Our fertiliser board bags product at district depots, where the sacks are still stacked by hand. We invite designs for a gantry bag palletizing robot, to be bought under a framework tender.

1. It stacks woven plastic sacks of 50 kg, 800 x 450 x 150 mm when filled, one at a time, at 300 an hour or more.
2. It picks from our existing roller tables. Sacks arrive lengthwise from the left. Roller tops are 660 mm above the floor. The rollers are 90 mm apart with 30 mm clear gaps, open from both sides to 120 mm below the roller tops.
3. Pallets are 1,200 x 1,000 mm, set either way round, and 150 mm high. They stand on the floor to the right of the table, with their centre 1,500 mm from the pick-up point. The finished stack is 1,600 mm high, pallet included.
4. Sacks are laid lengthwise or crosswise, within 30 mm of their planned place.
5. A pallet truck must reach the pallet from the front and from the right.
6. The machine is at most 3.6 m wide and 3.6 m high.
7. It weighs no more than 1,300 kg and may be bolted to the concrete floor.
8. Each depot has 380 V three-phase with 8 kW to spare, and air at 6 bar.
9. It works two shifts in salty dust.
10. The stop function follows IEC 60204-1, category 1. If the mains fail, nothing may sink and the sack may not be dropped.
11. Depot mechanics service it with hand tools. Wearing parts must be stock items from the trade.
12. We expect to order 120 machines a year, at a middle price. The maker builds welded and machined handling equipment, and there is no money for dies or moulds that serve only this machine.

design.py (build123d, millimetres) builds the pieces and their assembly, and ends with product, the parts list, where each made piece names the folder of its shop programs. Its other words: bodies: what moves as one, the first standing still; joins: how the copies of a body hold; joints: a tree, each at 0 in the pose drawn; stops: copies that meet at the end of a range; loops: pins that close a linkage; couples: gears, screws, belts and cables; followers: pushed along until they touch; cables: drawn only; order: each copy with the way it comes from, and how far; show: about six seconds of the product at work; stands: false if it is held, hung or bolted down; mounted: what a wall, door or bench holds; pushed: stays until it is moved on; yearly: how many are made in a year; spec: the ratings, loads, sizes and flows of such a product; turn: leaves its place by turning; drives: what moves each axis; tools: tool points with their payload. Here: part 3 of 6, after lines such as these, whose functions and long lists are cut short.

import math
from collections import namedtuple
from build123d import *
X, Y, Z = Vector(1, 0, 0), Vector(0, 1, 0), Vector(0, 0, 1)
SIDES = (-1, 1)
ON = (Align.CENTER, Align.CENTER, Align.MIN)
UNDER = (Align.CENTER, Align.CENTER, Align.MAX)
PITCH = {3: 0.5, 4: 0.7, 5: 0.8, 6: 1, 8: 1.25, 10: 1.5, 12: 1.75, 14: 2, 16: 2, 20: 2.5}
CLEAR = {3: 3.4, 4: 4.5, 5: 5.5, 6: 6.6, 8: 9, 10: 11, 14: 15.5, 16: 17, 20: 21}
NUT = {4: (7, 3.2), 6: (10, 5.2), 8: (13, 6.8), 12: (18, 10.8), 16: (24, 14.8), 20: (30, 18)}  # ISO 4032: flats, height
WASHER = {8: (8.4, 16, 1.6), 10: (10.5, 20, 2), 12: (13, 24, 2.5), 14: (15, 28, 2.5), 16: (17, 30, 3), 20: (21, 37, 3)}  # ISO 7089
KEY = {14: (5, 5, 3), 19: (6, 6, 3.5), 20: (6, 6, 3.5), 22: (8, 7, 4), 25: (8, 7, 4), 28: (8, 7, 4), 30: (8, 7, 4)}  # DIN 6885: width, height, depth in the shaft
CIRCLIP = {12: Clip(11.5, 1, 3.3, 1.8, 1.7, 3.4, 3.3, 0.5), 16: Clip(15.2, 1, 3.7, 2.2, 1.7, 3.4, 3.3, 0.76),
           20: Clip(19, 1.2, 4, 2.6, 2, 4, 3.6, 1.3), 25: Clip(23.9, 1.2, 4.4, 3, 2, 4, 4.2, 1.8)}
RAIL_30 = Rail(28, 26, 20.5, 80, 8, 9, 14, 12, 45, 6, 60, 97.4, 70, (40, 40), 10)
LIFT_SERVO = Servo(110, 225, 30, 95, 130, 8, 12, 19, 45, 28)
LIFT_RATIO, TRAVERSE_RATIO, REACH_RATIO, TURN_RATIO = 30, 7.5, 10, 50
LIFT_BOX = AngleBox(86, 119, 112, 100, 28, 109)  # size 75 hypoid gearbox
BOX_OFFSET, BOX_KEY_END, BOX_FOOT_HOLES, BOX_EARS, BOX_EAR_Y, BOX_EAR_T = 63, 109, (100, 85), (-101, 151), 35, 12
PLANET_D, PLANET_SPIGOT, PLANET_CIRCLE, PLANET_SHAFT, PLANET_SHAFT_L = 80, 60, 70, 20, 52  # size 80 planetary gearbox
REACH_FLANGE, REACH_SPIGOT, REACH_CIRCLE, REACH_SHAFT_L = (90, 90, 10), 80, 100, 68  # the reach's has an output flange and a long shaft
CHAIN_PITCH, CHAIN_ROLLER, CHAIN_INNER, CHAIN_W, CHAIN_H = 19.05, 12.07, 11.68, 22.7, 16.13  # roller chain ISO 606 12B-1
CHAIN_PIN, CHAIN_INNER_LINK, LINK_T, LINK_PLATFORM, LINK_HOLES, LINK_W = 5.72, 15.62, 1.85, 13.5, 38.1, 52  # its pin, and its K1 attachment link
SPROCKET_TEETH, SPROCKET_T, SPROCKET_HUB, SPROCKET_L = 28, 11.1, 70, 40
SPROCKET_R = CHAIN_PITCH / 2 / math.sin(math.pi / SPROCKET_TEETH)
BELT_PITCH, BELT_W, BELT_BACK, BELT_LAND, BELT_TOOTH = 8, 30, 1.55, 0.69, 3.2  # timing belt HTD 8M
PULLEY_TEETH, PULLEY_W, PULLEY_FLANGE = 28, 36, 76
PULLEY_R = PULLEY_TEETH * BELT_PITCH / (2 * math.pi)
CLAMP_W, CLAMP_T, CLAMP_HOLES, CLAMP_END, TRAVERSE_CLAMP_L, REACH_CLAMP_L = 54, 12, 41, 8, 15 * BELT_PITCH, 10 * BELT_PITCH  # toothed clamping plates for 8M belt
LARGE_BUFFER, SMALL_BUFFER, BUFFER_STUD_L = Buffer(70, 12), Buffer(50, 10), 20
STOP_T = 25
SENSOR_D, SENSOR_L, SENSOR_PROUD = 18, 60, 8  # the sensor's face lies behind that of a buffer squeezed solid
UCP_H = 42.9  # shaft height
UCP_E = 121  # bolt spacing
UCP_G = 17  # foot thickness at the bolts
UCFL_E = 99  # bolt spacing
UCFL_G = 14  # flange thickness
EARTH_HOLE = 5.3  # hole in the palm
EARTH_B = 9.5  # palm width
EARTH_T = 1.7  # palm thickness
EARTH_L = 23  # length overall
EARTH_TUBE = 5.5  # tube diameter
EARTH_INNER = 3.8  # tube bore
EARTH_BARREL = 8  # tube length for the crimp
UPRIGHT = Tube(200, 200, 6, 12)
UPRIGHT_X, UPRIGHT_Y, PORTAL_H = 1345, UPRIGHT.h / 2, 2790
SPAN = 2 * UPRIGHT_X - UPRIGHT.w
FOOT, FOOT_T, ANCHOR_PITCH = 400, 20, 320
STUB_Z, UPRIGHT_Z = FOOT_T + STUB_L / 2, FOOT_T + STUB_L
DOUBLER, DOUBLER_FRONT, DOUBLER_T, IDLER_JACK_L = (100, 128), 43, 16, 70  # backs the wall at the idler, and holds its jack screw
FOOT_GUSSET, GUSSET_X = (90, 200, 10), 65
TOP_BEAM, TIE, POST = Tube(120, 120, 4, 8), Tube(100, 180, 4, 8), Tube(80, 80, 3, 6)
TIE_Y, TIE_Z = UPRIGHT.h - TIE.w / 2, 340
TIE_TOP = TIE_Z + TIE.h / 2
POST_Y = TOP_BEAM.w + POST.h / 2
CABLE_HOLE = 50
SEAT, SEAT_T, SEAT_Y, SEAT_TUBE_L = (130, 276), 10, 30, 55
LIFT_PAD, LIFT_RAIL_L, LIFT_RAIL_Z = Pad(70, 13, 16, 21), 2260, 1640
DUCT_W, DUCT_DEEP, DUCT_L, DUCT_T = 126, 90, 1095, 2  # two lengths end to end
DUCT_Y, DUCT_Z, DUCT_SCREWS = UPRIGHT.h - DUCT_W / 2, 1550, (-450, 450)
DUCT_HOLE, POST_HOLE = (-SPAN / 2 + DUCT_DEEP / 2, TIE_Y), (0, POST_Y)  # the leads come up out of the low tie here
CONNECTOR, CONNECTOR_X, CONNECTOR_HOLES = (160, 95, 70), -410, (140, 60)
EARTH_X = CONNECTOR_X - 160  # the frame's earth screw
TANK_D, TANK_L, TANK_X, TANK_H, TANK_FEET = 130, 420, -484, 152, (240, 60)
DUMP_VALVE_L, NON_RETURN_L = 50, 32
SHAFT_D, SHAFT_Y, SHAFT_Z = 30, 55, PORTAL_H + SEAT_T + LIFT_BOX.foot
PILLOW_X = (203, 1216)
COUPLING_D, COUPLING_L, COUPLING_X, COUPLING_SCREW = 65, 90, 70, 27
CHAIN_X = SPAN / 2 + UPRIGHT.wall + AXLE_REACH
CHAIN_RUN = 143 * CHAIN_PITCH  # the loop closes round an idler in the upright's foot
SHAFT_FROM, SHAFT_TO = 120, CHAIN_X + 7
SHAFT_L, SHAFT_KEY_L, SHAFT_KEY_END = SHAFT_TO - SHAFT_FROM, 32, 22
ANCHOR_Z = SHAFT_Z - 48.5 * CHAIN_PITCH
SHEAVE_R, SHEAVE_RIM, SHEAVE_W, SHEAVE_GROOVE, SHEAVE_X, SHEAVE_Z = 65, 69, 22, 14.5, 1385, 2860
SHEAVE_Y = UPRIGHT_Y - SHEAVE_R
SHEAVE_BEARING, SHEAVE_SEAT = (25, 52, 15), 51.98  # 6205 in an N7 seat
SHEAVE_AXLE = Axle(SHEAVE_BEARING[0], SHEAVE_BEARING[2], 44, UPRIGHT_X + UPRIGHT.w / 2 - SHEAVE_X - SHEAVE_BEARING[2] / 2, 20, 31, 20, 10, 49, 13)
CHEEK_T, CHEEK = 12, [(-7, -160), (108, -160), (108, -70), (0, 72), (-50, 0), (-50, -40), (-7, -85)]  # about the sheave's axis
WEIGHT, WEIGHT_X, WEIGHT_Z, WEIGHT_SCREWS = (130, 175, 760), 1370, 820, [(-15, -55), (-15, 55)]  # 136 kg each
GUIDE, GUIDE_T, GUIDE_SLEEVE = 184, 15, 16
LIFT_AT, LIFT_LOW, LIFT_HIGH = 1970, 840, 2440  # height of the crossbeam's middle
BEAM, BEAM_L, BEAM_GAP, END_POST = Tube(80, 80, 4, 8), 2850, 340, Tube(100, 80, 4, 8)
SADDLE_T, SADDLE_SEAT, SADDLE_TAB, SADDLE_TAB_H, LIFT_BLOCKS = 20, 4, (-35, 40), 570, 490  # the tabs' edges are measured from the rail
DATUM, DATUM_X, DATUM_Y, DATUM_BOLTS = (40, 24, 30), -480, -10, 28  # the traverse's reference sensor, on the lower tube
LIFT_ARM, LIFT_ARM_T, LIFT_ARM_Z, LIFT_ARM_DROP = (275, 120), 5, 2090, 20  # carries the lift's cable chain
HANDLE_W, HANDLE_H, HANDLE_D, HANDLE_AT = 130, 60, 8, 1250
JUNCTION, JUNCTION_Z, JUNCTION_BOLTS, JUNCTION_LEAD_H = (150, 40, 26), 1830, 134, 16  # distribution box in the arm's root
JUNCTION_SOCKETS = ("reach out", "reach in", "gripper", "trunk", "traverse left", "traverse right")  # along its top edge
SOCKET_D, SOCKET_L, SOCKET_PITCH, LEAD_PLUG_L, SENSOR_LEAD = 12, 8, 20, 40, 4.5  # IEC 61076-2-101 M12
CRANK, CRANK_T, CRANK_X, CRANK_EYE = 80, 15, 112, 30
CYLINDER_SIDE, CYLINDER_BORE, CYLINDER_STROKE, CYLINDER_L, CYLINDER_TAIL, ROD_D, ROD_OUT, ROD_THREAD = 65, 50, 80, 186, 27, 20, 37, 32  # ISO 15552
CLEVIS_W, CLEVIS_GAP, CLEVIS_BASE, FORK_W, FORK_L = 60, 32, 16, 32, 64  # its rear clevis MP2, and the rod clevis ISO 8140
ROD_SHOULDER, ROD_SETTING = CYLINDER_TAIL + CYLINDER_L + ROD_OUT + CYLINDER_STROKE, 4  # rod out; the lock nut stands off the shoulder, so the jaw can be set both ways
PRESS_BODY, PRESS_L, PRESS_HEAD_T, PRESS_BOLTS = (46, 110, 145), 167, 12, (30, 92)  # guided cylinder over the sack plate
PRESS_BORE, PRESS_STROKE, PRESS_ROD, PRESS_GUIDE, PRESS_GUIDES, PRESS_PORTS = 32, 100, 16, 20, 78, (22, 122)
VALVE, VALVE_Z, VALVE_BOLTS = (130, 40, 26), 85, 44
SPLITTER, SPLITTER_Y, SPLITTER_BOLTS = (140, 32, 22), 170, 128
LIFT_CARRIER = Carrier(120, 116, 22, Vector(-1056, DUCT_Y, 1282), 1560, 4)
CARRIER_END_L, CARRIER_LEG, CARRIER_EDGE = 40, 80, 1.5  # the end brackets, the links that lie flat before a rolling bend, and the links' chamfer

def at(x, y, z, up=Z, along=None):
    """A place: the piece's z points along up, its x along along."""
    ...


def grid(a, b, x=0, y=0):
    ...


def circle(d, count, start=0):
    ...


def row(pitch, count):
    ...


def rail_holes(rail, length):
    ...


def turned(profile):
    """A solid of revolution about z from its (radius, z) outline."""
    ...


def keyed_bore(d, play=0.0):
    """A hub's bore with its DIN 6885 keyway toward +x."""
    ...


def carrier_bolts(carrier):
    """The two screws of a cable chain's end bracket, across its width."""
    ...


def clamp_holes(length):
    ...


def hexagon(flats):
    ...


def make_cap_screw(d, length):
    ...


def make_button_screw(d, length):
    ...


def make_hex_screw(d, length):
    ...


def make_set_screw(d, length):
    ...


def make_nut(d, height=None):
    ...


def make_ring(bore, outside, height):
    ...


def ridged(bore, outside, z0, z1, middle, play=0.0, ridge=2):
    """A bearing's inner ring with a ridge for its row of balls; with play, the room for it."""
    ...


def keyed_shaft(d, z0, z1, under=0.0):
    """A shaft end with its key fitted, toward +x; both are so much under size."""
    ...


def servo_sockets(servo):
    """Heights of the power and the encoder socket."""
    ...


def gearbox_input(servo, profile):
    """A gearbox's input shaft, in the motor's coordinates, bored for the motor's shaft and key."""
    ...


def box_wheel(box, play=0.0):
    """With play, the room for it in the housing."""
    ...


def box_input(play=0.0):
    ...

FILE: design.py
def make_box_housing(box, servo, ears):
    """The output lies along z, the motor stands on +y over the input at x = BOX_OFFSET."""
    with BuildPart() as housing:
        with Locations(((box.back - box.foot) / 2, 0)):
            Box(box.back + box.foot, 2 * box.foot, box.w)
        fillet(housing.edges().filter_by(Axis.Z), 6)
        for s in SIDES:  # cast recesses round the bearing bosses
            with BuildSketch(Plane.XY.offset(s * box.w / 2)):
                with Locations(((box.back - box.foot) / 2, 5)):
                    RectangleRounded(box.back + box.foot - 16, 2 * box.foot - 28, 6)
                Circle(52, mode=Mode.SUBTRACT)
            extrude(amount=-s * 4, mode=Mode.SUBTRACT)
        with Locations(*[(box.back, y, 0) for y in row(14, 7)]):  # cooling ribs
            Box(8, 7, box.w - 30, mode=Mode.SUBTRACT)
        motor = at(BOX_OFFSET, box.flange, 0, -Y)
        with Locations(motor):
            Cylinder(38, box.flange - box.foot, align=ON)
            Box(servo.frame, servo.frame, 14, align=ON)
            Cylinder(servo.spigot / 2, 3.5, align=ON, mode=Mode.SUBTRACT)
            add(turned(box_input(0.05)), mode=Mode.SUBTRACT)
            with Locations(*circle(servo.circle, 4, 45)):
                Cylinder(servo.screw / 2, 14, align=ON, mode=Mode.SUBTRACT)
        if ears:
            with Locations((sum(BOX_EARS) / 2, -box.foot, 0)):
                Box(BOX_EARS[1] - BOX_EARS[0] + 20, BOX_EAR_T, box.w - 6, align=(Align.CENTER, Align.MIN, Align.CENTER))
            with Locations(*[at(x, -box.foot, s * BOX_EAR_Y, Y) for x in BOX_EARS for s in SIDES]):
                Cylinder(CLEAR[8] / 2, BOX_EAR_T, align=ON, mode=Mode.SUBTRACT)
        else:
            with Locations(*[at(x, -box.foot, z, Y) for x, z in grid(*BOX_FOOT_HOLES)]):
                Cylinder(4, 18, align=ON, mode=Mode.SUBTRACT)
        add(box_wheel(box, 0.05), mode=Mode.SUBTRACT)
    return housing.part


def make_box_input(servo):
    return gearbox_input(servo, box_input())


def make_box_wheel(box, ends):
    with BuildPart() as wheel:
        add(box_wheel(box))
        with Locations(*[at(0, 0, 0, s * Z, Y) for s in ends]):
            add(keyed_shaft(box.shaft, box.w / 2, BOX_KEY_END))
            Cylinder(box.shaft / 2, box.end, align=ON)
    return wheel.part


def planet_carrier(length, play=0.0):
    return turned([(0, 48 - length - play), (28 + 20 * play, 48 - length - play), (28 + 20 * play, -22 + play), (12.5 + play, -22 + play), (12.5 + play, 3), (0, 3)])


def make_planet_housing(servo, length, flanged):
    """The output face is z = 0, the motor's flange z = -length."""
    with BuildPart() as housing:
        Cylinder(PLANET_D / 2, length - 22, align=UNDER)
        Cylinder((REACH_SPIGOT if flanged else PLANET_SPIGOT) / 2, 3, align=ON)
        if flanged:
            Box(*REACH_FLANGE, align=UNDER)
        with Locations((0, 0, -length)):
            Box(PLANET_D + 2, PLANET_D + 2, 22, align=ON)
            Cylinder(servo.spigot / 2, 3.5, align=ON, mode=Mode.SUBTRACT)
            Cylinder(15.05, 48, align=ON, mode=Mode.SUBTRACT)
            with Locations((0, 0, 35)):  # the sun's bearing
                Cylinder(18.05, 10.1, mode=Mode.SUBTRACT)
            with Locations(*circle(servo.circle, 4, 45)):
                Cylinder(servo.screw / 2, 12, align=ON, mode=Mode.SUBTRACT)
        with Locations(*circle(REACH_CIRCLE if flanged else PLANET_CIRCLE, 4, 45)):
            Cylinder(3, 12, align=UNDER, mode=Mode.SUBTRACT)
        add(planet_carrier(length, 0.05), mode=Mode.SUBTRACT)
    return housing.part


def make_planet_sun(servo):
    return gearbox_input(servo, [(0, 5), (15, 5), (15, 30), (18, 30), (18, 40), (15, 40), (15, 47), (6, 47), (6, 62), (0, 62)])


def make_planet_carrier(length, shaft_l):
    with BuildPart() as carrier:
        add(planet_carrier(length))
        add(keyed_shaft(PLANET_SHAFT, 3, PLANET_SHAFT_L, 0.02))  # h7
        Cylinder((PLANET_SHAFT - 0.02) / 2, shaft_l, align=ON)
        with Locations((0, 0, -length)):
            Cylinder(7, 63, align=ON, mode=Mode.SUBTRACT)
    return carrier.part


# ======================================================================== Bought: chains, belts and couplings
def make_coupling():
    """The gearbox's shaft enters at -z, the cross shaft at +z."""
    with BuildPart() as coupling:
        Cylinder(COUPLING_D / 2, COUPLING_L)
        chamfer(coupling.edges().filter_by(GeomType.CIRCLE), 2)
        with Locations((0, 0, -2)):  # the spider between the jaws
            add(make_ring(COUPLING_D - 4, COUPLING_D + 1, 4), mode=Mode.SUBTRACT)
        for s, d in ((-1, LIFT_BOX.shaft), (1, SHAFT_D)):
            with BuildSketch(Plane.XY.offset(s * 3)):
                add(keyed_bore(d))
            extrude(amount=s * COUPLING_L / 2, mode=Mode.SUBTRACT)
            with Locations(at(0, 0, s * COUPLING_SCREW, X)):
                Cylinder(4, COUPLING_D, align=ON, mode=Mode.SUBTRACT)
    return coupling.part


def sprocket_plate():
    seat, tip = 0.505 * CHAIN_ROLLER, SPROCKET_R + 4.4
    with BuildPart() as plate:
        with BuildSketch():
            Circle(tip)
            with PolarLocations(SPROCKET_R, SPROCKET_TEETH):
                Circle(seat, mode=Mode.SUBTRACT)
                Polygon((-2.2, -5.6), (6, -9), (6, 9), (-2.2, 5.6), align=None, mode=Mode.SUBTRACT)
        extrude(amount=SPROCKET_T / 2, both=True)
    return plate.part


SPROCKET_SCREW = 20


def make_sprocket():
    with BuildPart() as sprocket:
        add(sprocket_plate())
        Cylinder(SPROCKET_HUB / 2, SPROCKET_L - SPROCKET_T / 2, align=ON)
        with BuildSketch():
            add(keyed_bore(SHAFT_D))
        extrude(amount=SPROCKET_L, both=True, mode=Mode.SUBTRACT)
        with Locations(at(0, 0, SPROCKET_SCREW, X)):
            Cylinder(4, SPROCKET_HUB, align=ON, mode=Mode.SUBTRACT)
    return sprocket.part


def make_idler_sprocket():
    with BuildPart() as sprocket:
        add(sprocket_plate())
        Cylinder(26, PULLEY_W - 4)
        add(ridged(0, 27, -PULLEY_W, PULLEY_W, 0, 0.05), mode=Mode.SUBTRACT)
    return sprocket.part


def round_loop(run, r, s, out=0.0):
    """The point s along a loop over two wheels at x = 0 and x = run, from the top of the first, and out beyond its pitch line."""
    half = run + math.pi * r
    way, s = (1, s) if s < half else (-1, s - half)
    turn = max(s - run, 0) / r
    return run / 2 + way * (min(s, run) - run / 2 + (r + out) * math.sin(turn)), way * (r + out) * math.cos(turn)


def make_lift_chain():
    straight = [(k * CHAIN_PITCH, s * SPROCKET_R) for k in range(1, round(CHAIN_RUN / CHAIN_PITCH)) for s in SIDES]
    wrapped = [(x + CHAIN_RUN * (x > 0), y) for x, y in circle(2 * SPROCKET_R, SPROCKET_TEETH) if abs(x) > 1] + [(x, s * SPROCKET_R) for x in (0, CHAIN_RUN) for s in SIDES]
    with BuildPart() as chain:
        with BuildSketch(*[Plane.XY.offset(s * (CHAIN_INNER + CHAIN_W) / 4) for s in SIDES]):
            with Locations((CHAIN_RUN / 2, 0)):
                SlotCenterToCenter(CHAIN_RUN, 2 * SPROCKET_R + CHAIN_H)
                SlotCenterToCenter(CHAIN_RUN, 2 * SPROCKET_R - CHAIN_H, mode=Mode.SUBTRACT)
        extrude(amount=(CHAIN_W - CHAIN_INNER) / 4, both=True)
        with Locations(*straight, *wrapped):
            Cylinder(CHAIN_ROLLER / 2, CHAIN_INNER + 2)
        with Locations((SHAFT_Z - ANCHOR_Z, -SPROCKET_R)):  # two outer links are attachment links, and pieces of their own
            with Locations(*[(0, 0, s * (CHAIN_INNER_LINK + CHAIN_W) / 2) for s in SIDES]):
                Box(4 * CHAIN_PITCH, 2 * CHAIN_H, CHAIN_W, mode=Mode.SUBTRACT)
            with GridLocations(CHAIN_PITCH, 1, 4, 1):
                Hole(CHAIN_PIN / 2 + 0.03)
    return chain.part


def make_attachment_link():
    """An outer link along x, with its two riveted pins; each plate has a bent tab with a weld nut."""
    inside = CHAIN_INNER_LINK / 2 + 0.1
    with BuildPart() as link:
        with BuildSketch(Plane.XZ.offset(inside)):
            SlotCenterToCenter(CHAIN_PITCH, CHAIN_H)
            Rectangle(CHAIN_PITCH - 1, LINK_PLATFORM, align=(Align.CENTER, Align.MAX))
        extrude(amount=LINK_T)
        with Locations((0, -inside, -LINK_PLATFORM)):
            Box(CHAIN_PITCH - 1, LINK_W / 2 - inside, LINK_T, align=(Align.CENTER, Align.MAX, Align.MIN))
        with Locations((0, -LINK_HOLES / 2, LINK_T - LINK_PLATFORM)):
            add(make_nut(6))
            Hole(3)
        mirror(about=Plane.XZ)
        with Locations(*[at(x, 0, 0, Y) for x in row(CHAIN_PITCH, 2)]):
            Cylinder(CHAIN_PIN / 2, CHAIN_W)
    return link.part


TOOTH = [(-2.7, 0), (-1.4, BELT_TOOTH), (1.4, BELT_TOOTH), (2.7, 0)]


def make_belt(run):
    count = round(2 * run / BELT_PITCH) + PULLEY_TEETH
    inside = [round_loop(run, PULLEY_R, (k + 0.5) * BELT_PITCH + u, -BELT_LAND - depth) for k in range(count) for u, depth in TOOTH]
    with BuildPart() as belt:
        with BuildLine() as back:
            CenterArc((0, 0), PULLEY_R + BELT_BACK, 90, 180)
            CenterArc((run, 0), PULLEY_R + BELT_BACK, -90, 180)
            for s in SIDES:
                Line((0, s * (PULLEY_R + BELT_BACK)), (run, s * (PULLEY_R + BELT_BACK)))
        extrude(Face(back.wire(), [Wire.make_polygon(inside)]).moved(Pos(0, 0, -BELT_W / 2)), amount=BELT_W, dir=Z)
    return belt.part


def toothed_drum():
    with BuildPart() as drum:
        with BuildSketch():
            Circle(PULLEY_R - BELT_LAND - 0.05)
            with PolarLocations(PULLEY_R - BELT_LAND, PULLEY_TEETH, 180 / PULLEY_TEETH):
                Polygon((0.5, -3.1), (0.5, 3.1), (-BELT_TOOTH - 0.3, 1.5), (-BELT_TOOTH - 0.3, -1.5), align=None, mode=Mode.SUBTRACT)
        extrude(amount=BELT_W / 2 + 1, both=True)
        with Locations(*[(0, 0, s * (BELT_W / 2 + 1.75)) for s in SIDES]):
            Cylinder(PULLEY_FLANGE / 2, 1.5)
    return drum.part


def make_pulley(bore):
    with BuildPart() as pulley:
        add(toothed_drum())
        with BuildSketch():
            add(keyed_bore(bore))
        extrude(amount=PULLEY_W, both=True, mode=Mode.SUBTRACT)
        with Locations(at(0, 0, 0, X)):
            Cylinder(3, PULLEY_FLANGE, align=ON, mode=Mode.SUBTRACT)
    return pulley.part


def make_idler_pulley():
    with BuildPart() as pulley:
        add(toothed_drum())
        add(ridged(0, 27, -PULLEY_W, PULLEY_W, 0, 0.05), mode=Mode.SUBTRACT)
    return pulley.part


def make_belt_clamp(length):
    with BuildPart() as clamp:
        Box(length, CLAMP_W, CLAMP_T, align=ON)
        with BuildSketch(Plane.XZ):
            with GridLocations(BELT_PITCH, 1, length // BELT_PITCH, 1):
                Polygon((-2.8, 0), (2.8, 0), (1.5, BELT_TOOTH + 0.1), (-1.5, BELT_TOOTH + 0.1), align=None)
        extrude(amount=BELT_W / 2 + 1, both=True, mode=Mode.SUBTRACT)
        with Locations(*clamp_holes(length)):
            Hole(CLEAR[5] / 2)
    return clamp.part


def carrier_section(carrier):
    with BuildSketch() as section:
        Rectangle(carrier.h, carrier.w)
        chamfer(section.vertices(), CARRIER_EDGE)
        Rectangle(carrier.h - 4, carrier.w - 8, mode=Mode.SUBTRACT)
    return section.sketch


def make_carrier_bend(carrier, leg):
    """The links of a cable chain that lie in its bend, which bulges toward +x, and those that lead up to it at +y."""
    links = max(round(math.pi * carrier.r / (1.3 * carrier.h)), 5)
    with BuildPart() as bend:
        with BuildSketch(Plane.XZ):
            with Locations((carrier.r, 0)):
                add(carrier_section(carrier))
        revolve(axis=Axis.Z)
        with PolarLocations(carrier.r, links - 1, 180 / links - 90, 180 - 180 / links):
            Box(carrier.h + 2, 0.6 * carrier.h, carrier.w - 8, mode=Mode.SUBTRACT)  # between the crossbars
            with Locations((carrier.h / 2, 0), (-carrier.h / 2, 0)):  # where the links overlap
                Box(0.3 * carrier.h, 0.3 * carrier.h, carrier.w, rotation=(0, 0, 45), mode=Mode.SUBTRACT)
        split(bisect_by=Plane.YZ)
        if leg:
            with BuildSketch(Plane.YZ):
                with Locations((carrier.r, 0)):
                    add(carrier_section(carrier))
            extrude(amount=-leg)
            with Locations((-leg / 2, carrier.r)):
                with GridLocations(leg / 3, 1, 3, 1):
                    Box(0.6 * carrier.h, carrier.h, carrier.w - 8, mode=Mode.SUBTRACT)
    return bend.part


CARRIER_FOOT = 2.5


def make_carrier_end(carrier):
    with BuildPart() as end:
        Box(CARRIER_END_L, carrier.w, carrier.h, align=ON)
        chamfer(end.edges().filter_by(Axis.X), CARRIER_EDGE)
        with Locations((0, 0, CARRIER_FOOT)):
            Box(CARRIER_END_L, carrier.w - 8, carrier.h, align=ON, mode=Mode.SUBTRACT)
        with Locations(*[(0, y) for y in carrier_bolts(carrier)]):
            Hole(CLEAR[carrier.screw] / 2)
    return end.part


# ======================================================================== Bought: air, sensors and fittings
CYLINDER_PORTS = (CYLINDER_TAIL + 16.5, CYLINDER_TAIL + CYLINDER_L - 16.5)
CYLINDER_CAP = 33


def make_cylinder_body():
    """From the rear pin, which lies along x, toward +z; the ports face -x."""
    front = CYLINDER_TAIL + CYLINDER_L
    with BuildPart() as body:
        with BuildSketch(Plane.XY.offset(CYLINDER_TAIL)):
            RectangleRounded(CYLINDER_SIDE - 3, CYLINDER_SIDE - 3, 10)
        extrude(amount=CYLINDER_L)
        with BuildSketch(Plane.XY.offset(CYLINDER_TAIL), Plane.XY.offset(front - CYLINDER_CAP)):
            RectangleRounded(CYLINDER_SIDE, CYLINDER_SIDE, 6)
        extrude(amount=CYLINDER_CAP)
        with BuildSketch(Plane.YZ):  # the rear clevis
            Circle(13)
            Polygon((-13, 0), (13, 0), (16, CLEVIS_BASE), (-16, CLEVIS_BASE), align=None)
            Circle(6, mode=Mode.SUBTRACT)
        extrude(amount=CLEVIS_W / 2, both=True)
        Box(CLEVIS_GAP, CYLINDER_SIDE, 2 * CLEVIS_BASE, mode=Mode.SUBTRACT)
        with BuildSketch(Plane.XY.offset(CLEVIS_BASE)):
            RectangleRounded(CYLINDER_SIDE, CYLINDER_SIDE, 6)
        extrude(amount=CYLINDER_TAIL - CLEVIS_BASE)
        with Locations((0, 0, front)):
            Cylinder(20, 27, align=ON)
        with Locations((0, 0, CYLINDER_TAIL + CYLINDER_CAP)):
            Cylinder(CYLINDER_BORE / 2, CYLINDER_L - 2 * CYLINDER_CAP, align=ON, mode=Mode.SUBTRACT)
            Cylinder(ROD_D / 2 + 0.05, CYLINDER_L, align=ON, mode=Mode.SUBTRACT)
        with Locations(*[at(-CYLINDER_SIDE / 2, 0, z, -X) for z in CYLINDER_PORTS]):
            Hole(13.16 / 2, 10)  # G1/4
    return body.part


def make_cylinder_rod():
    face, back = CYLINDER_TAIL + CYLINDER_L - CYLINDER_CAP - 0.5, CYLINDER_TAIL + CYLINDER_CAP + CYLINDER_STROKE + 0.5
    piston, end = CYLINDER_BORE / 2 - 0.05, ROD_SHOULDER + ROD_THREAD
    return turned([(0, back), (piston, back), (piston, face), (ROD_D / 2, face), (ROD_D / 2, ROD_SHOULDER), (8, ROD_SHOULDER), (8, end), (0, end)])


def make_rod_clevis():
    """About its pin, which lies along x."""
    with BuildPart() as fork:
        with Locations((0, 0, 19)):
            Box(FORK_W, FORK_W, 60, align=UNDER)
        chamfer(fork.edges().filter_by(Axis.X).group_by(Axis.Z)[-1], 8)
        Cylinder(13, FORK_L, align=UNDER)
        with Locations((0, 0, -32)):
            Box(CRANK_T + 1, FORK_W, 60, align=ON, mode=Mode.SUBTRACT)
        Cylinder(8, FORK_L, align=UNDER, mode=Mode.SUBTRACT)
        Cylinder(8, FORK_W, rotation=(0, 90, 0), mode=Mode.SUBTRACT)
    return fork.part


PRESS_CAP, PRESS_NOZZLE = 12, 14


def make_press_body():
    """Hangs under z = 0; its two throttled push-in fittings point to -y."""
    width, length, height = PRESS_BODY
    with BuildPart() as body:
        with BuildSketch():
            RectangleRounded(width, length, 8)
        extrude(amount=-height)
        with Locations(*[at(s * VALVE_PORTS, 2 - length / 2, -z, -Y) for s, z in zip(SIDES, PRESS_PORTS)]):
            Cylinder(6, PRESS_NOZZLE + 2, align=ON)
        with Locations((0, 0, -PRESS_CAP)):
            Cylinder(PRESS_BORE / 2, height - 2 * PRESS_CAP, align=UNDER, mode=Mode.SUBTRACT)
            Cylinder(PRESS_ROD / 2 + 0.05, height, align=UNDER, mode=Mode.SUBTRACT)
        with Locations(*[(0, y, -2) for y in row(PRESS_GUIDES, 2)]):
            Cylinder(PRESS_GUIDE / 2 + 0.05, height, align=UNDER, mode=Mode.SUBTRACT)
        with GridLocations(*PRESS_BOLTS, 2, 2):
            Hole(3, 14)
    return body.part


def make_press_rod():
    """Piston, rod, two guide rods and the head that joins them, drawn in."""
    width, length, height = PRESS_BODY
    with BuildPart() as rod:
        with BuildSketch(Plane.XY.offset(-PRESS_L)):
            RectangleRounded(width - 2, length - 2, 7)
            with GridLocations(*PRESS_BOLTS, 2, 2):
                Circle(3, mode=Mode.SUBTRACT)
        extrude(amount=PRESS_HEAD_T)
        with Locations((0, 0, -PRESS_CAP - 0.5)):
            Cylinder(PRESS_BORE / 2 - 0.05, height - 2 * PRESS_CAP - PRESS_STROKE - 1, align=UNDER)
            Cylinder(PRESS_ROD / 2, PRESS_L - PRESS_CAP - 1, align=UNDER)
        with Locations(*[(0, y, -4) for y in row(PRESS_GUIDES, 2)]):
            Cylinder(PRESS_GUIDE / 2, PRESS_L - 5, align=UNDER)
    return rod.part


def make_flow_control():
    with BuildPart() as elbow:
        add(turned([(0, -8), (13.16 / 2, -8), (13.16 / 2, 0), (9, 0), (9, 20), (4, 20), (4, 30), (0, 30)]))
        with Locations(at(0, 0, 12, X)):
            Cylinder(6, 26, align=ON)
    return elbow.part


VALVE_PORTS, VALVE_SUPPLY = 11, at(0, VALVE[1] / 2, VALVE[2] / 2, Y)


def make_valve():
    """Lies on z = 0: the supply port between two silencers toward +y, working ports toward -y, a coil at each end."""
    with BuildPart() as valve:
        Box(VALVE[0] / 2, *VALVE[1:], align=ON)
        with Locations((0, 0, 2)):
            Box(VALVE[0], VALVE[1] - 12, VALVE[2] - 4, align=ON)
        with Locations(*[at(s * VALVE_PORTS, -VALVE[1] / 2, VALVE[2] / 2, -Y) for s in SIDES]):
            Cylinder(6.5, 12, align=ON)
        with Locations(*[at(s * 2 * VALVE_PORTS, VALVE[1] / 2, VALVE[2] / 2, Y) for s in SIDES]):
            Cylinder(6.5, 8, align=ON)
        with Locations(VALVE_SUPPLY):
            Hole(13.16 / 2, 10)  # G1/4
        with GridLocations(VALVE_BOLTS, 1, 2, 1):
            Hole(CLEAR[4] / 2)
    return valve.part


def make_splitter():
    with BuildPart() as box:
        Box(*SPLITTER, align=ON)
        fillet(box.edges().filter_by(Axis.Z), 6)
        with Locations(*[(x, 0, SPLITTER[2]) for x in row(SOCKET_PITCH, 6)]):
            Cylinder(7, SOCKET_L, align=ON)
        with GridLocations(SPLITTER_BOLTS, 1, 2, 1):
            Hole(CLEAR[4] / 2)
    return box.part


JUNCTION_PORTS = [at(x, JUNCTION[1] / 2, JUNCTION_LEAD_H, Y) for x in row(SOCKET_PITCH, len(JUNCTION_SOCKETS))]


def make_junction_box():
    """Potted; it lies on z = 0, with its sockets toward +y."""
    with BuildPart() as box:
        Box(*JUNCTION, align=ON)
        fillet(box.edges().filter_by(Axis.Z), 6)
        with Locations(*JUNCTION_PORTS):
            Cylinder(SOCKET_D / 2, SOCKET_L, align=ON)
        with GridLocations(JUNCTION_BOLTS, 1, 2, 1):
            Hole(CLEAR[4] / 2)
    return box.part


def make_lead_plug():
    return turned([(SOCKET_D / 2, 0), (7.5, 0), (7.5, 14), (7, 14), (7, 28), (5, LEAD_PLUG_L), (0, LEAD_PLUG_L), (0, SOCKET_L + 1), (SOCKET_D / 2, SOCKET_L + 1)])


def make_reference_sensor():
    """It looks toward -y."""
    with BuildPart() as sensor:
        Box(*DATUM, align=ON)
        fillet(sensor.edges().filter_by(Axis.Z), 3)
        with GridLocations(DATUM_BOLTS, 1, 2, 1):
            Hole(CLEAR[4] / 2)
    return sensor.part


def make_air_receiver():
    """Stands on z = 0, its axis along x."""
    with BuildPart() as tank:
        with Locations(at(0, 0, TANK_H, X)):
            Cylinder(TANK_D / 2, TANK_L)
        fillet(tank.edges().filter_by(GeomType.CIRCLE), 30)
        with Locations(at(0, 0, TANK_H, X)):
            Cylinder(11, TANK_L + 20)
        with Locations((0, 0, TANK_H)):
            Cylinder(11, TANK_D + 20)  # bosses for the relief valve and the drain
        with GridLocations(TANK_FEET[0] + 34, 1, 2, 1):
            Box(4, 80, TANK_H - 40, align=ON)
        with GridLocations(TANK_FEET[0], 1, 2, 1):
            Box(36, 80, 4, align=ON)
        with GridLocations(*TANK_FEET, 2, 2):
            Cylinder(CLEAR[5] / 2, 4, align=ON, mode=Mode.SUBTRACT)
        with Locations(at(0, 0, TANK_H, X)):
            Cylinder(TANK_D / 2 - 3, TANK_L - 50, mode=Mode.SUBTRACT)
            Cylinder(13.16 / 2, TANK_L + 20, mode=Mode.SUBTRACT)
        with Locations((0, 0, TANK_H)):
            Cylinder(13.16 / 2, TANK_D + 20, mode=Mode.SUBTRACT)
    return tank.part


def make_relief_valve():
    with BuildPart() as valve:
        add(turned([(0, -8), (13.16 / 2, -8), (13.16 / 2, 0), (8, 0), (8, 34), (3, 34), (3, 40), (6, 40), (6, 44), (0, 44)]))
        with BuildSketch():
            add(hexagon(17))
        extrude(amount=8)
    return valve.part


def make_drain_cock():
    with BuildPart() as cock:
        add(turned([(0, -8), (13.16 / 2, -8), (13.16 / 2, 0), (6, 0), (6, 20), (4, 20), (4, 28), (0, 28)]))
        with BuildSketch():
            add(hexagon(17))
        extrude(amount=8)
        with Locations((0, 0, 22)):
            Box(28, 4, 6, align=ON)  # wing handle
    return cock.part


def make_dump_valve():
    """Its outlet nipple points to -z; x is up, with the knob above and the silencer below."""
    with BuildPart() as valve:
        add(turned([(0, -10), (13.16 / 2, -10), (13.16 / 2, 0), (9, 0), (9, DUMP_VALVE_L), (0, DUMP_VALVE_L)]))
        with Locations((0, 0, DUMP_VALVE_L / 2)):
            Box(40, 40, 40)
            with Locations(at(0, 0, 0, X)):
                Cylinder(16, 44, align=ON)
                Box(8, 36, 58, align=ON)  # the knob's wing takes a padlock
                Cylinder(8, 48, align=UNDER)
        with Locations((0, 0, DUMP_VALVE_L)):
            Hole(13.16 / 2, 12)
    return valve.part


def make_non_return_valve():
    """Its outlet nipple points to -z."""
    with BuildPart() as valve:
        add(turned([(0, -10), (13.16 / 2, -10), (13.16 / 2, 0), (9, 0), (9, NON_RETURN_L), (0, NON_RETURN_L)]))
        with BuildSketch():
            add(hexagon(19))
        extrude(amount=12)
        with Locations((0, 0, NON_RETURN_L)):
            Hole(13.16 / 2, 12)
    return valve.part


PRESS_REGULATOR_L = 52


def make_press_regulator():
    """Its outlet nipple points to -z; -y is up. The neck keeps its block clear of the valve's silencers."""
    with BuildPart() as unit:
        add(turned([(0, -8), (13.16 / 2, -8), (13.16 / 2, 0), (9, 0), (9, PRESS_REGULATOR_L), (0, PRESS_REGULATOR_L)]))
        with Locations(at(0, 11, PRESS_REGULATOR_L - 20, -Y)):
            Box(40, 40, 24, align=ON)
            Cylinder(15, 55, align=ON)  # the knob
        with Locations((0, 0, PRESS_REGULATOR_L)):
            Hole(13.16 / 2, 10)
    return unit.part


def make_filter_regulator():
    """Its outlet nipple points to -z; x is up."""
    with BuildPart() as unit:
        add(turned([(0, -10), (13.16 / 2, -10), (13.16 / 2, 0), (9, 0), (9, 72), (0, 72)]))
        with Locations((0, 0, 34)):
            Box(40, 40, 40)
            with Locations(at(0, 0, 0, X)):
                Cylinder(14, 62, align=ON)
                Cylinder(17, 95, align=UNDER)
            with Locations(at(0, 0, 0, Y)):
                Cylinder(19, 38, align=ON)
    return unit.part


def make_hose_fitting():
    with BuildPart() as fitting:
        add(turned([(0, -8), (13.16 / 2, -8), (13.16 / 2, 0), (7, 0), (7, 18), (4, 18), (4, 4), (0, 4)]))
        with BuildSketch():
            add(hexagon(17))
        extrude(amount=4)
        Hole(2.5)
    return fitting.part


TEE_H, TEE_L = 20, 44


def make_air_tee():
    """Its two sockets lie along x."""
    with BuildPart() as tee:
        add(turned([(0, -8), (13.16 / 2, -8), (13.16 / 2, 0), (6, 0), (6, TEE_H), (0, TEE_H)]))
        with BuildSketch():
            add(hexagon(17))
        extrude(amount=4)
        with Locations(at(0, 0, TEE_H, X)):
            Cylinder(7, TEE_L)
            Cylinder(4, TEE_L, mode=Mode.SUBTRACT)
        Cylinder(2.5, 2 * TEE_H, mode=Mode.SUBTRACT)
    return tee.part


def make_base_connector():
    with BuildPart() as housing:
        Box(*CONNECTOR[:2], 8, align=ON)
        Box(CONNECTOR[0] - 40, CONNECTOR[1] - 10, CONNECTOR[2], align=ON)
        fillet(housing.edges().filter_by(Axis.Z), 5)
        with Locations(*[(x, 0, CONNECTOR[2]) for x in row(27, 4)]):  # keyed sockets for the cabinet's leads
            Box(21, 60, 16, align=UNDER, mode=Mode.SUBTRACT)
        Cylinder(CABLE_HOLE / 2, 30, align=ON, mode=Mode.SUBTRACT)
        with GridLocations(*CONNECTOR_HOLES, 2, 2):
            Hole(CLEAR[5] / 2)
    return housing.part

def make_earth_lug():
    end = EARTH_L - EARTH_B / 2
    with BuildPart() as lug:
        with BuildSketch():
            Circle(EARTH_B / 2)
            with Locations((EARTH_B / 4, 0)):
                Rectangle(EARTH_B / 2 + 0.2, EARTH_B)
            Circle(EARTH_HOLE / 2, mode=Mode.SUBTRACT)
        extrude(amount=EARTH_T)
        with BuildSketch(Plane.YZ.offset(EARTH_B / 2)):  # the flat palm opens into the tube
            with Locations((0, EARTH_T / 2)):
                RectangleRounded(EARTH_B, EARTH_T, 0.2 * EARTH_T)
        with BuildSketch(Plane.YZ.offset(end - EARTH_BARREL)):
            with Locations((0, EARTH_TUBE / 2)):
                RectangleRounded(EARTH_TUBE, EARTH_TUBE, EARTH_TUBE / 2 - 0.02)  # as good as round
        loft()
        with BuildSketch(Plane.YZ.offset(end - EARTH_BARREL)):
            with Locations((0, EARTH_TUBE / 2)):
                Circle(EARTH_TUBE / 2)
        extrude(amount=EARTH_BARREL)
        with BuildSketch(Plane.YZ.offset(end)):
            with Locations((0, EARTH_TUBE / 2)):
                Circle(EARTH_INNER / 2)
        extrude(amount=-EARTH_BARREL, mode=Mode.SUBTRACT)
        with Locations((end - EARTH_BARREL + 1.3, 0, EARTH_TUBE)):
            Cylinder(0.8, EARTH_TUBE, mode=Mode.SUBTRACT)  # to see that the wire is home
    return lug.part


def make_buffer(size):
    r, stud = size.d / 2, size.stud / 2
    return turned([(0, -BUFFER_STUD_L), (stud, -BUFFER_STUD_L), (stud, 0), (r, 0), (r, size.d - 3), (r - 3, size.d), (0, size.d)])


SENSOR_OUT = STOP_T + SENSOR_PROUD  # its face, from the back of the stop's plate


def make_limit_sensor():
    with BuildPart() as sensor:
        with Locations((0, 0, SENSOR_OUT)):
            Cylinder(SENSOR_D / 2, SENSOR_L, align=UNDER)
        with BuildSketch():  # lock nut
            add(hexagon(24))
        extrude(amount=-4)
    return sensor.part


def make_tube_plug(hole):
    with BuildPart() as plug:
        with BuildSketch():
            RectangleRounded(BEAM.w, BEAM.h, BEAM.r)
        extrude(amount=4)
        with BuildSketch():
            RectangleRounded(BEAM.w - 2 * BEAM.wall + 0.08, BEAM.h - 2 * BEAM.wall + 0.08, BEAM.r - BEAM.wall + 0.04)  # its ribs are tight in the tube
            RectangleRounded(BEAM.w - 2 * BEAM.wall - 4, BEAM.h - 2 * BEAM.wall - 4, 2, mode=Mode.SUBTRACT)
        extrude(amount=-12)
        if hole:
            Hole(hole / 2)
    return plug.part


def make_snap_bush(d, wall):
    """Its rim lies under z = 0; four barbed tongues catch behind the wall."""
    bore, hole = d / 2 - 1.5, d / 2 - 0.05
    with BuildPart() as bush:
        add(turned([(bore, -1.5), (hole + 2.5, -1.5), (hole + 2.5, 0), (hole, 0), (hole, wall), (hole + 0.5, wall), (hole - 0.5, wall + 4), (bore, wall + 4)]))
        with PolarLocations(hole, 4):
            Box(6, 2, 3 * wall, align=ON, mode=Mode.SUBTRACT)
    return bush.part


def make_handle():
    with BuildPart() as handle:
        with BuildLine(Plane.XZ) as path:
            FilletPolyline((-HANDLE_W / 2, 0), (-HANDLE_W / 2, HANDLE_H), (HANDLE_W / 2, HANDLE_H), (HANDLE_W / 2, 0), radius=16)
        with BuildSketch():
            with Locations((-HANDLE_W / 2, 0)):
                Circle(HANDLE_D / 2)
        sweep(path=path.line)
        with GridLocations(HANDLE_W, 1, 2, 1):
            Cylinder(2, 12, align=ON, mode=Mode.SUBTRACT)
    return handle.part


# ======================================================================== Layout: each piece's entry, and the body and place of each copy
PIECES, PLACES, BODIES, FASTENERS = {}, {}, {"portal": []}, {}
STEEL, ALU, STAINLESS = "mild steel S235", "aluminium 6061-T6", "stainless steel 304"
TEAL, ORANGE, BRIGHT, BLACKENED = "#14adb4 paint", "#e0803c paint", "clear anodised aluminium", "blackened steel"


def put(name, entry, bodies, places):
    """bodies: one for all copies, or one for each."""
    PIECES[name], PLACES[name] = entry, list(places)
    for k, body in enumerate([bodies] * len(PLACES[name]) if isinstance(bodies, str) else bodies, 1):
        BODIES.setdefault(body, []).append(f"{name}-{k}")


def made(name, bodies, places, material=STEEL, finish=TEAL):
    put(name, {"folder": name.lower().replace(" ", "_"), "material": material, "finish": finish}, bodies, places)


def bought(name, unit, material, finish, grams, bodies, places, **more):
    put(name, {"bought": unit, "material": material, "finish": finish, "grams": grams, **more}, bodies, places)


def screws(name, d, length, bodies, places, standard="ISO4762", lock=True):
    """The whole machine shakes, so each screw that has no lock nut goes in with medium thread lock."""
    FASTENERS[name] = {"ISO4762": make_cap_screw, "ISO7380": make_button_screw, "ISO4017": make_hex_screw, "ISO4026": make_set_screw}[standard], d, length
    put(name, {"bought": f"{standard} M{d}x{length}" + " with thread lock" * lock}, bodies, places)


def each(bodies, count):
    return [body for body in bodies for _ in range(count)]


def on(places, points, z=0, up=Z):
    """A place at each (x, y) of points, at height z, on each of places."""
    return [place * at(x, y, z, up) for place in places for x, y in points]


def threads(d, points, start, end, male=False, pitch=None):
    return [{"male": male, "d": d, "pitch": pitch or PITCH[d], "from": [x, y, start], "to": [x, y, end]} for x, y in points]


def thread(d, start, end, male=False, pitch=None):
    return {"male": male, "d": d, "pitch": pitch or PITCH[d], "from": list(start), "to": list(end)}


def guide(axis, rail, size, kilonewtons, kg_a_metre, block_grams, length, fixed, moving, rails, blocks, screw_l):
    """Two profile rails with their screws, and two blocks on each; blocks: their places along the rail."""
    bought(f"{axis} rail", f"profile rail {size}, {length} long", "bearing steel", "ground steel", round(kg_a_metre * length), fixed, rails)
    screws(f"{axis} rail screw", rail.screw, screw_l, fixed, on(rails, [(x, 0) for x in rail_holes(rail, length)], rail.h - rail.sink))
    bought(f"{axis} guide block", f"profile rail carriage {size}, standard, double wipers, {kilonewtons} kN", "bearing steel", "ground steel", block_grams, moving,
           on(rails, [(x, 0) for x in blocks]), threads=threads(rail.screw, grid(*rail.holes), rail.top, rail.top - rail.deep))


def servo_motor(axis, servo, rating, grams, fixed, place, screw_l):
    unit = f"AC servo motor {servo.frame} frame, {rating}, 23-bit multi-turn absolute encoder, IP65"
    sockets = [thread(servo.socket, (servo.frame / 2, 0, z), ((servo.frame + servo.socket) / 2, 0, z), True, 1) for z in servo_sockets(servo)]
    bought(f"{axis} motor stator", unit, "aluminium and electrical steel", "black paint", round(0.72 * grams), fixed, [place], threads=sockets)
    bought(f"{axis} motor rotor", unit, "steel and magnets", "bright steel", round(0.28 * grams), f"{axis.lower()} rotor", [place])
    screws(f"{axis} motor screw", servo.screw, screw_l, fixed, on([place], circle(servo.circle, 4, 45), -servo.flange, -Z))


def angle_gearbox(axis, unit, box, servo, driver, wheel_metal, grams, fixed, place, motor, tapped):
    """grams: of the housing, the driving gear and the wheel."""
    unit = f"{unit} output shaft {box.shaft}, servo flange {servo.frame}"
    flange = [thread(servo.screw, (BOX_OFFSET + x, box.flange, z), (BOX_OFFSET + x, box.flange - 14, z)) for x, z in circle(servo.circle, 4, 45)]
    bought(f"{axis} gearbox housing", unit, "aluminium", "silver paint", grams[0], fixed, [place], threads=flange + tapped)
    bought(f"{axis} gearbox {driver}", unit, "case-hardened steel", "ground steel", grams[1], f"{axis.lower()} rotor", [motor])
    bought(f"{axis} gearbox wheel", unit, wheel_metal, "bright steel", grams[2], f"{axis.lower()} shaft", [place])


def planetary_gearbox(axis, servo, ratio, length, bolts, grams, fixed, output, place, motor):
    unit = f"planetary gearbox reducer size 80, {ratio}:1, 8 arcmin"
    tapped = bolts + threads(servo.screw, circle(servo.circle, 4, 45), -length, 12 - length)
    bought(f"{axis} gearbox housing", unit, "steel and aluminium", "bright steel", round(0.6 * grams), fixed, [place], threads=tapped)
    bought(f"{axis} gearbox sun", unit, "case-hardened steel", "bright steel", round(0.1 * grams), f"{axis.lower()} rotor", [motor])
    bought(f"{axis} gearbox carrier", unit, "case-hardened steel", "bright steel", round(0.3 * grams), output, [place])


def plugs(servo, motor, tail):
    return [motor * at(servo.frame / 2, 0, z, X, tail) for z in servo_sockets(servo)]


def over_key(d, length):
    """A set screw that bears on the key of a shaft along z."""
    return at(d / 2 - KEY[d][2] + KEY[d][1] + length, 0, 0, X)


def circlips(name, d, bodies, places):
    clip = CIRCLIP[d]
    bought(name, f"shaft circlip DIN 471 {d} x {clip.t}, groove {clip.groove} x {clip.t + 0.1:.1f}", "spring steel", BLACKENED, clip.grams, bodies, places, flexible=True)


def flange_unit(name, fixed, moving, places, **inner):
    """UCFL205 units, each with two screws."""
    unit = "oval flanged bearing unit UCFL205, shaft 25, bolts 99 apart"
    bought(f"{name} housing", unit, "cast iron", "light grey paint", 430, fixed, places)
    bought(f"{name} outer ring", unit, "bearing steel 100Cr6 with rubber seals", "bright steel", 105, fixed, places)
    bought(f"{name} inner ring", unit, "bearing steel 100Cr6", "bright steel", 90, moving, places, **inner)
    put(f"{name} washer", {"bought": "ISO7089 M12"}, fixed, on(places, [(s * UCFL_E / 2, 0) for s in SIDES], UCFL_G))
    screws(f"{name} screw", 12, 30, fixed, on(PLACES[f"{name} washer"], [(0, 0)], WASHER[12][2]))


def air_valve(name, places):
    bought(name, "pneumatic solenoid valve 5/2, G1/4, 24 V DC 3 W, two coils with diodes on one socket, with silencers and two push-in fittings", "aluminium", "black paint", 320, "gripper",
           places, threads=[thread(13.16, VALVE_SUPPLY.position, VALVE_SUPPLY.position - Y * 10, pitch=1.337)])


LEFT_RIGHT = ("left", "right")
G_STUD, G_NIPPLE = (threads(13.16, [(0, 0)], 0, -length, True, 1.337) for length in (8, 10))  # G1/4

# ---- Portal
made("Foot plate", "portal", [at(s * UPRIGHT_X, UPRIGHT_Y, 0) for s in SIDES])
made("Upright foot", "portal", [at(s * UPRIGHT_X, UPRIGHT_Y, STUB_Z, -Y, s * Z) for s in SIDES])
made("Idler doubler", "portal", [at(s * (SPAN - DOUBLER_T) / 2 - DOUBLER_T / 2, SHAFT_Y, STUB_Z, X, Z) for s in SIDES])
made("Foot gusset", "portal", [at(s * UPRIGHT_X + x * s, UPRIGHT_Y + y, FOOT_T, way.cross(Z), way) * Pos(0, 0, -FOOT_GUSSET[2] / 2) for s in SIDES for x, y, way in
                               ((GUSSET_X, -UPRIGHT_Y, -Y), (GUSSET_X, UPRIGHT_Y, Y), (-GUSSET_X, UPRIGHT_Y, Y), (UPRIGHT.w / 2, 0, s * X))])
made("Left upright", "portal", [at(-UPRIGHT_X, UPRIGHT_Y, (PORTAL_H + UPRIGHT_Z) / 2, X, Z)])
made("Right upright", "portal", [at(UPRIGHT_X, UPRIGHT_Y, (PORTAL_H + UPRIGHT_Z) / 2, X, Z)])
made("Low tie", "portal", [at(0, TIE_Y, TIE_Z)])
made("Top beam", "portal", [at(0, TOP_BEAM.w / 2, PORTAL_H - TOP_BEAM.h / 2)])
made("Middle post", "portal", [at(0, POST_Y, (PORTAL_H + TIE_TOP) / 2, X, Z)])
made("Seat tube", "portal", [at(0, -SEAT_TUBE_L / 2, PORTAL_H - TOP_BEAM.h / 2, Z, Y)])
made("Gearbox seat", "portal", [at(0, SEAT_Y, PORTAL_H)])
made("Bearing pad", "portal", [at(s * x, SHAFT_Y, PORTAL_H, Z, Y) for s in SIDES for x in PILLOW_X])
made("Lift rail pad", "portal", [at(s * UPRIGHT_X, 0, LIFT_RAIL_Z, -Y, Z) for s in SIDES])
made("Sheave cheek", "portal", [at(s * (UPRIGHT_X + UPRIGHT.w / 2 + CHEEK_T / 2) - CHEEK_T / 2, SHEAVE_Y, SHEAVE_Z, X, Y) for s in SIDES])
made("Cable duct", "portal", [at(-SPAN / 2, DUCT_Y, DUCT_Z + half, X, Z) for half in row(DUCT_L, 2)], "steel DC01", ORANGE)
screws("Duct screw", 6, 8, "portal", on(PLACES["Cable duct"], [(x, 0) for x in DUCT_SCREWS], DUCT_T), "ISO7380")
LIFT_LEGS = [LIFT_CARRIER.centre.X + s * LIFT_CARRIER.r for s in SIDES]
LIFT_ENDS = [at(x - LIFT_CARRIER.h / 2, DUCT_Y, z, X, Z) for x, z in zip(LIFT_LEGS, (LIFT_CARRIER.fixed + CARRIER_END_L / 2, LIFT_ARM_Z - LIFT_ARM_DROP))]
made("Duct bridge", "portal", [LIFT_ENDS[0] * Pos(0, 0, -5)], STEEL, ORANGE)
bought("Base connector", "heavy-duty connector housing with four keyed inserts, 16 A 500 V, IP65", "aluminium", "dark grey paint", 900, "portal", [at(CONNECTOR_X, TIE_Y - TIE.w / 2, TIE_Z, -Y)])
screws("Connector screw", 5, 14, "portal", on(PLACES["Base connector"], grid(*CONNECTOR_HOLES), 8))
bought("Earth lug", "bare ring terminal 6 mm2, M5", "copper, tinned", "tin", 2.2, "portal", [at(EARTH_X, TIE_Y - TIE.w / 2, TIE_Z, -Y)])  # on bare metal
screws("Earth screw", 5, 8, "portal", on(PLACES["Earth lug"], [(0, 0)], EARTH_T), "ISO7380")
bought("Tie bush", "nylon snap bushing for a 50 mm hole, 4 mm panel, a grommet for cables", "PA6", "black plastic", 4, "portal", [at(*DUCT_HOLE, TIE_TOP, -Z)], flexible=True)
TANK_PORTS = [thread(13.16, (s * (TANK_L / 2 + 10), 0, TANK_H), (s * (TANK_L / 2 - 5), 0, TANK_H), pitch=1.337) for s in SIDES]
TANK_PORTS += [thread(13.16, (0, 0, TANK_H + s * (TANK_D / 2 + 10)), (0, 0, TANK_H + s * (TANK_D / 2 - 3)), pitch=1.337) for s in SIDES]
bought("Air receiver", "air receiver 5 l, 10 bar, with feet", "steel", "#1f6fc4 paint", 3800, "portal", [at(TANK_X, TIE_Y, TIE_TOP)], threads=TANK_PORTS)
screws("Receiver screw", 5, 10, "portal", on(PLACES["Air receiver"], grid(*TANK_FEET), 4))
bought("Relief valve", "safety relief valve G1/4, opens at 8 bar", "brass", "brass", 60, "portal", [at(TANK_X, TIE_Y, TIE_TOP + TANK_H + TANK_D / 2 + 10)], threads=G_STUD)
bought("Drain cock", "drain cock G1/4 with wing handle", "brass", "brass", 40, "portal", [at(TANK_X, TIE_Y, TIE_TOP + TANK_H - TANK_D / 2 - 10, -Z)], threads=G_STUD)
bought("Dump valve", "lockable shut-off and exhaust valve 3/2 by hand, G1/4, with silencer", "aluminium", "light grey paint", 200, "portal",
       [at(TANK_X + TANK_L / 2 + 10, TIE_Y, TIE_TOP + TANK_H, X, Z)], threads=G_NIPPLE + threads(13.16, [(0, 0)], DUMP_VALVE_L, DUMP_VALVE_L - 12, pitch=1.337))
bought("Non-return valve", "non-return valve G1/4, male outlet, female inlet", "brass", "nickel", 60, "portal", on(PLACES["Dump valve"], [(0, 0)], DUMP_VALVE_L),
       threads=G_NIPPLE + threads(13.16, [(0, 0)], NON_RETURN_L, NON_RETURN_L - 12, pitch=1.337))  # keeps the receiver's air in when the depot's fails
bought("Filter regulator", "filter regulator G1/4 with gauge and pressure switch, set to 6 bar", "aluminium", "light grey paint", 350, "portal",
       on(PLACES["Non-return valve"], [(0, 0)], NON_RETURN_L), threads=G_NIPPLE)
guide("Lift", RAIL_30, 30, 38.7, 4.47, 880, LIFT_RAIL_L, "portal", "crossbeam", [p * Pos(0, 0, LIFT_PAD.seat) for p in PLACES["Lift rail pad"]],
      [LIFT_AT - LIFT_RAIL_Z + s * LIFT_BLOCKS / 2 for s in SIDES], 25)

# ---- Lift drive
LIFT_GEARBOX, LIFT_MOTOR = at(0, SHAFT_Y, SHAFT_Z, -X, -Y), at(0, SHAFT_Y - BOX_OFFSET, SHAFT_Z + LIFT_BOX.flange, -Z, -X)
angle_gearbox("Lift", f"hypoid gearbox reducer size 75, {LIFT_RATIO}:1, 350 N m, double", LIFT_BOX, LIFT_SERVO, "pinion", "case-hardened steel", (5000, 1500, 3500), "portal", LIFT_GEARBOX, LIFT_MOTOR, [])
screws("Lift gearbox screw", 8, 20, "portal", [at(s * BOX_EAR_Y, SHAFT_Y - ear, SHAFT_Z - LIFT_BOX.foot + BOX_EAR_T) for s in SIDES for ear in BOX_EARS])
servo_motor("Lift", LIFT_SERVO, "2 kW 380 V, 6.4 N m, peak 19 N m, 3000 rpm, holding brake 10 N m 24 V", 8000, "portal", LIFT_MOTOR, 25)


def on_shaft(x, up):
    return at(x, SHAFT_Y, SHAFT_Z, up, Z)


bought("Coupling", "jaw coupling 65 x 90, bores 28 and 30, keyed, 325 N m", "steel", BLACKENED, 1700, "lift shaft", [on_shaft(s * (COUPLING_X + COUPLING_L / 2), s * X) for s in SIDES],
       threads=[thread(8, (COUPLING_D / 2, 0, s * COUPLING_SCREW), (d / 2 + 3, 0, s * COUPLING_SCREW)) for s, d in ((-1, LIFT_BOX.shaft), (1, SHAFT_D))])
made("Cross shaft", "lift shaft", [at(s * (SHAFT_FROM + SHAFT_TO) / 2, SHAFT_Y, SHAFT_Z) for s in SIDES], "steel C45", "black paint")
bought("Shaft key", "parallel key DIN6885 A 8 x 7 x 32, steel C45", "steel C45", "bright steel", 13, "lift shaft",
       [at(s * x, SHAFT_Y, SHAFT_Z + SHAFT_D / 2 - KEY[SHAFT_D][2]) for s in SIDES for x in (SHAFT_FROM + SHAFT_KEY_END, SHAFT_TO - SHAFT_KEY_END)])
UCP = "pillow block UCP206, shaft 30, 42.9 high, bolts 121 apart"
PILLOWS = [at(s * x, SHAFT_Y, SHAFT_Z - UCP_H, Z, s * t * Y) for s in SIDES for x, t in zip(PILLOW_X, (1, -1))]
bought("Pillow block housing", UCP, "cast iron", TEAL, 990, "portal", PILLOWS)
bought("Pillow block outer ring", UCP, "bearing steel 100Cr6 with rubber seals", "bright steel", 170, "portal", PILLOWS)
bought("Pillow block inner ring", UCP, "bearing steel 100Cr6", BLACKENED, 140, "lift shaft", PILLOWS)
put("Pillow block washer", {"bought": "ISO7089 M14"}, "portal", on(PILLOWS, [(s * UCP_E / 2, 0) for s in SIDES], UCP_G))
screws("Pillow block screw", 14, 45, "portal", [p * Pos(0, 0, WASHER[14][2]) for p in PLACES["Pillow block washer"]])
bought("Drive sprocket", "sprocket 12B-1, 28 teeth, bore 30, keyway 8", "steel C45", BLACKENED, 2600, "lift shaft", [on_shaft(s * CHAIN_X, -s * X) for s in SIDES],
       threads=[thread(8, (SPROCKET_HUB / 2, 0, SPROCKET_SCREW), (SHAFT_D / 2 + 3, 0, SPROCKET_SCREW))])
screws("Shaft set screw", 8, 12, "lift shaft", [p for k in (0, 1) for p in (
    PLACES["Coupling"][k] * Pos(0, 0, -COUPLING_SCREW) * over_key(LIFT_BOX.shaft, 12), PLACES["Coupling"][k] * Pos(0, 0, COUPLING_SCREW) * over_key(SHAFT_D, 12),
    PLACES["Drive sprocket"][k] * Pos(0, 0, SPROCKET_SCREW) * over_key(SHAFT_D, 12))], "ISO4026")
LIFT_CHAIN = f"roller chain 12B-1, simplex, {2 * round(CHAIN_RUN / CHAIN_PITCH) + SPROCKET_TEETH} pitches, 28.9 kN, with two riveted K1 attachment links"
bought("Lift chain", LIFT_CHAIN, "steel", BLACKENED, 7400, "portal", [at(s * CHAIN_X, SHAFT_Y, SHAFT_Z, X, -Z) for s in SIDES])
bought("Attachment link", LIFT_CHAIN, "steel", BLACKENED, 40, "crossbeam", [at(s * CHAIN_X, SHAFT_Y - SPROCKET_R, ANCHOR_Z + t * CHAIN_PITCH, Y, Z) for s in SIDES for t in SIDES],
       threads=threads(6, [(0, s * LINK_HOLES / 2) for s in SIDES], -LINK_PLATFORM, LINK_T - LINK_PLATFORM + NUT[6][1]))

# ---- Counterweights
SHEAVE_AXLES = [at(s * (UPRIGHT_X + UPRIGHT.w / 2), SHEAVE_Y, SHEAVE_Z, -s * X, Z) for s in SIDES]
SHEAVES, WEIGHTS = [f"{side} sheave" for side in LEFT_RIGHT], [f"{side} counterweight" for side in LEFT_RIGHT]
made("Sheave axle", "portal", SHEAVE_AXLES, "steel C45", BLACKENED)
SHEAVE_UNIT = "deep groove ball bearing 6205-2RS, 25 x 52 x 15, sealed on both sides"
bought("Sheave inner ring", SHEAVE_UNIT, "bearing steel", "bright steel", 45, "portal", on(SHEAVE_AXLES, [(0, 0)], SHEAVE_AXLE.collar_l))
bought("Sheave outer ring", SHEAVE_UNIT, "bearing steel with rubber seals", "bright steel", 85, SHEAVES, PLACES["Sheave inner ring"])
made("Sheave", SHEAVES, on(SHEAVE_AXLES, [(0, 0)], SHEAVE_AXLE.collar_l + SHEAVE_BEARING[2] / 2), "steel C45", BLACKENED)
SHEAVE_CLIPS = on(SHEAVE_AXLES, [(0, 0)], SHEAVE_AXLE.collar_l + SHEAVE_BEARING[2])
bought("Sheave bore circlip", "bore circlip DIN 472 52 x 2, groove 55 x 2.15", "spring steel", BLACKENED, 8.8, SHEAVES, SHEAVE_CLIPS, flexible=True)
circlips("Sheave circlip", SHEAVE_BEARING[0], "portal", SHEAVE_CLIPS)
put("Sheave washer", {"bought": "ISO7089 M20"}, "portal", on(SHEAVE_AXLES, [(0, 0)], -CHEEK_T, -Z))
put("Sheave nut", {"bought": "ISO7040 M20"}, "portal", on(SHEAVE_AXLES, [(0, 0)], -CHEEK_T - WASHER[20][2], -Z))
made("Counterweight", WEIGHTS, [at(s * WEIGHT_X, UPRIGHT_Y, WEIGHT_Z, Z, s * X) for s in SIDES], STEEL, "dark grey paint")
made("Weight guide", [w for w in WEIGHTS for _ in SIDES], [at(s * UPRIGHT_X, UPRIGHT_Y, z, Z, s * X) for s in SIDES for z in (WEIGHT_Z - GUIDE_T, WEIGHT_Z + WEIGHT[2])], "acetal (POM)", "white plastic")
GUIDE_HOSTS = [w for w in WEIGHTS for _ in range(4)]
bought("Guide sleeve", f"steel round spacer M10 x {GUIDE_T}, plain, outside {GUIDE_SLEEVE}", "steel", "zinc steel", 13, GUIDE_HOSTS,
       [p * at(x, y, z, up) for p in PLACES["Counterweight"] for z, up in ((0, -Z), (WEIGHT[2], Z)) for x, y in WEIGHT_SCREWS])
put("Guide washer", {"bought": "ISO7089 M10"}, GUIDE_HOSTS, on(PLACES["Guide sleeve"], [(0, 0)], GUIDE_T))
screws("Guide screw", 10, 30, GUIDE_HOSTS, on(PLACES["Guide washer"], [(0, 0)], WASHER[10][2]))
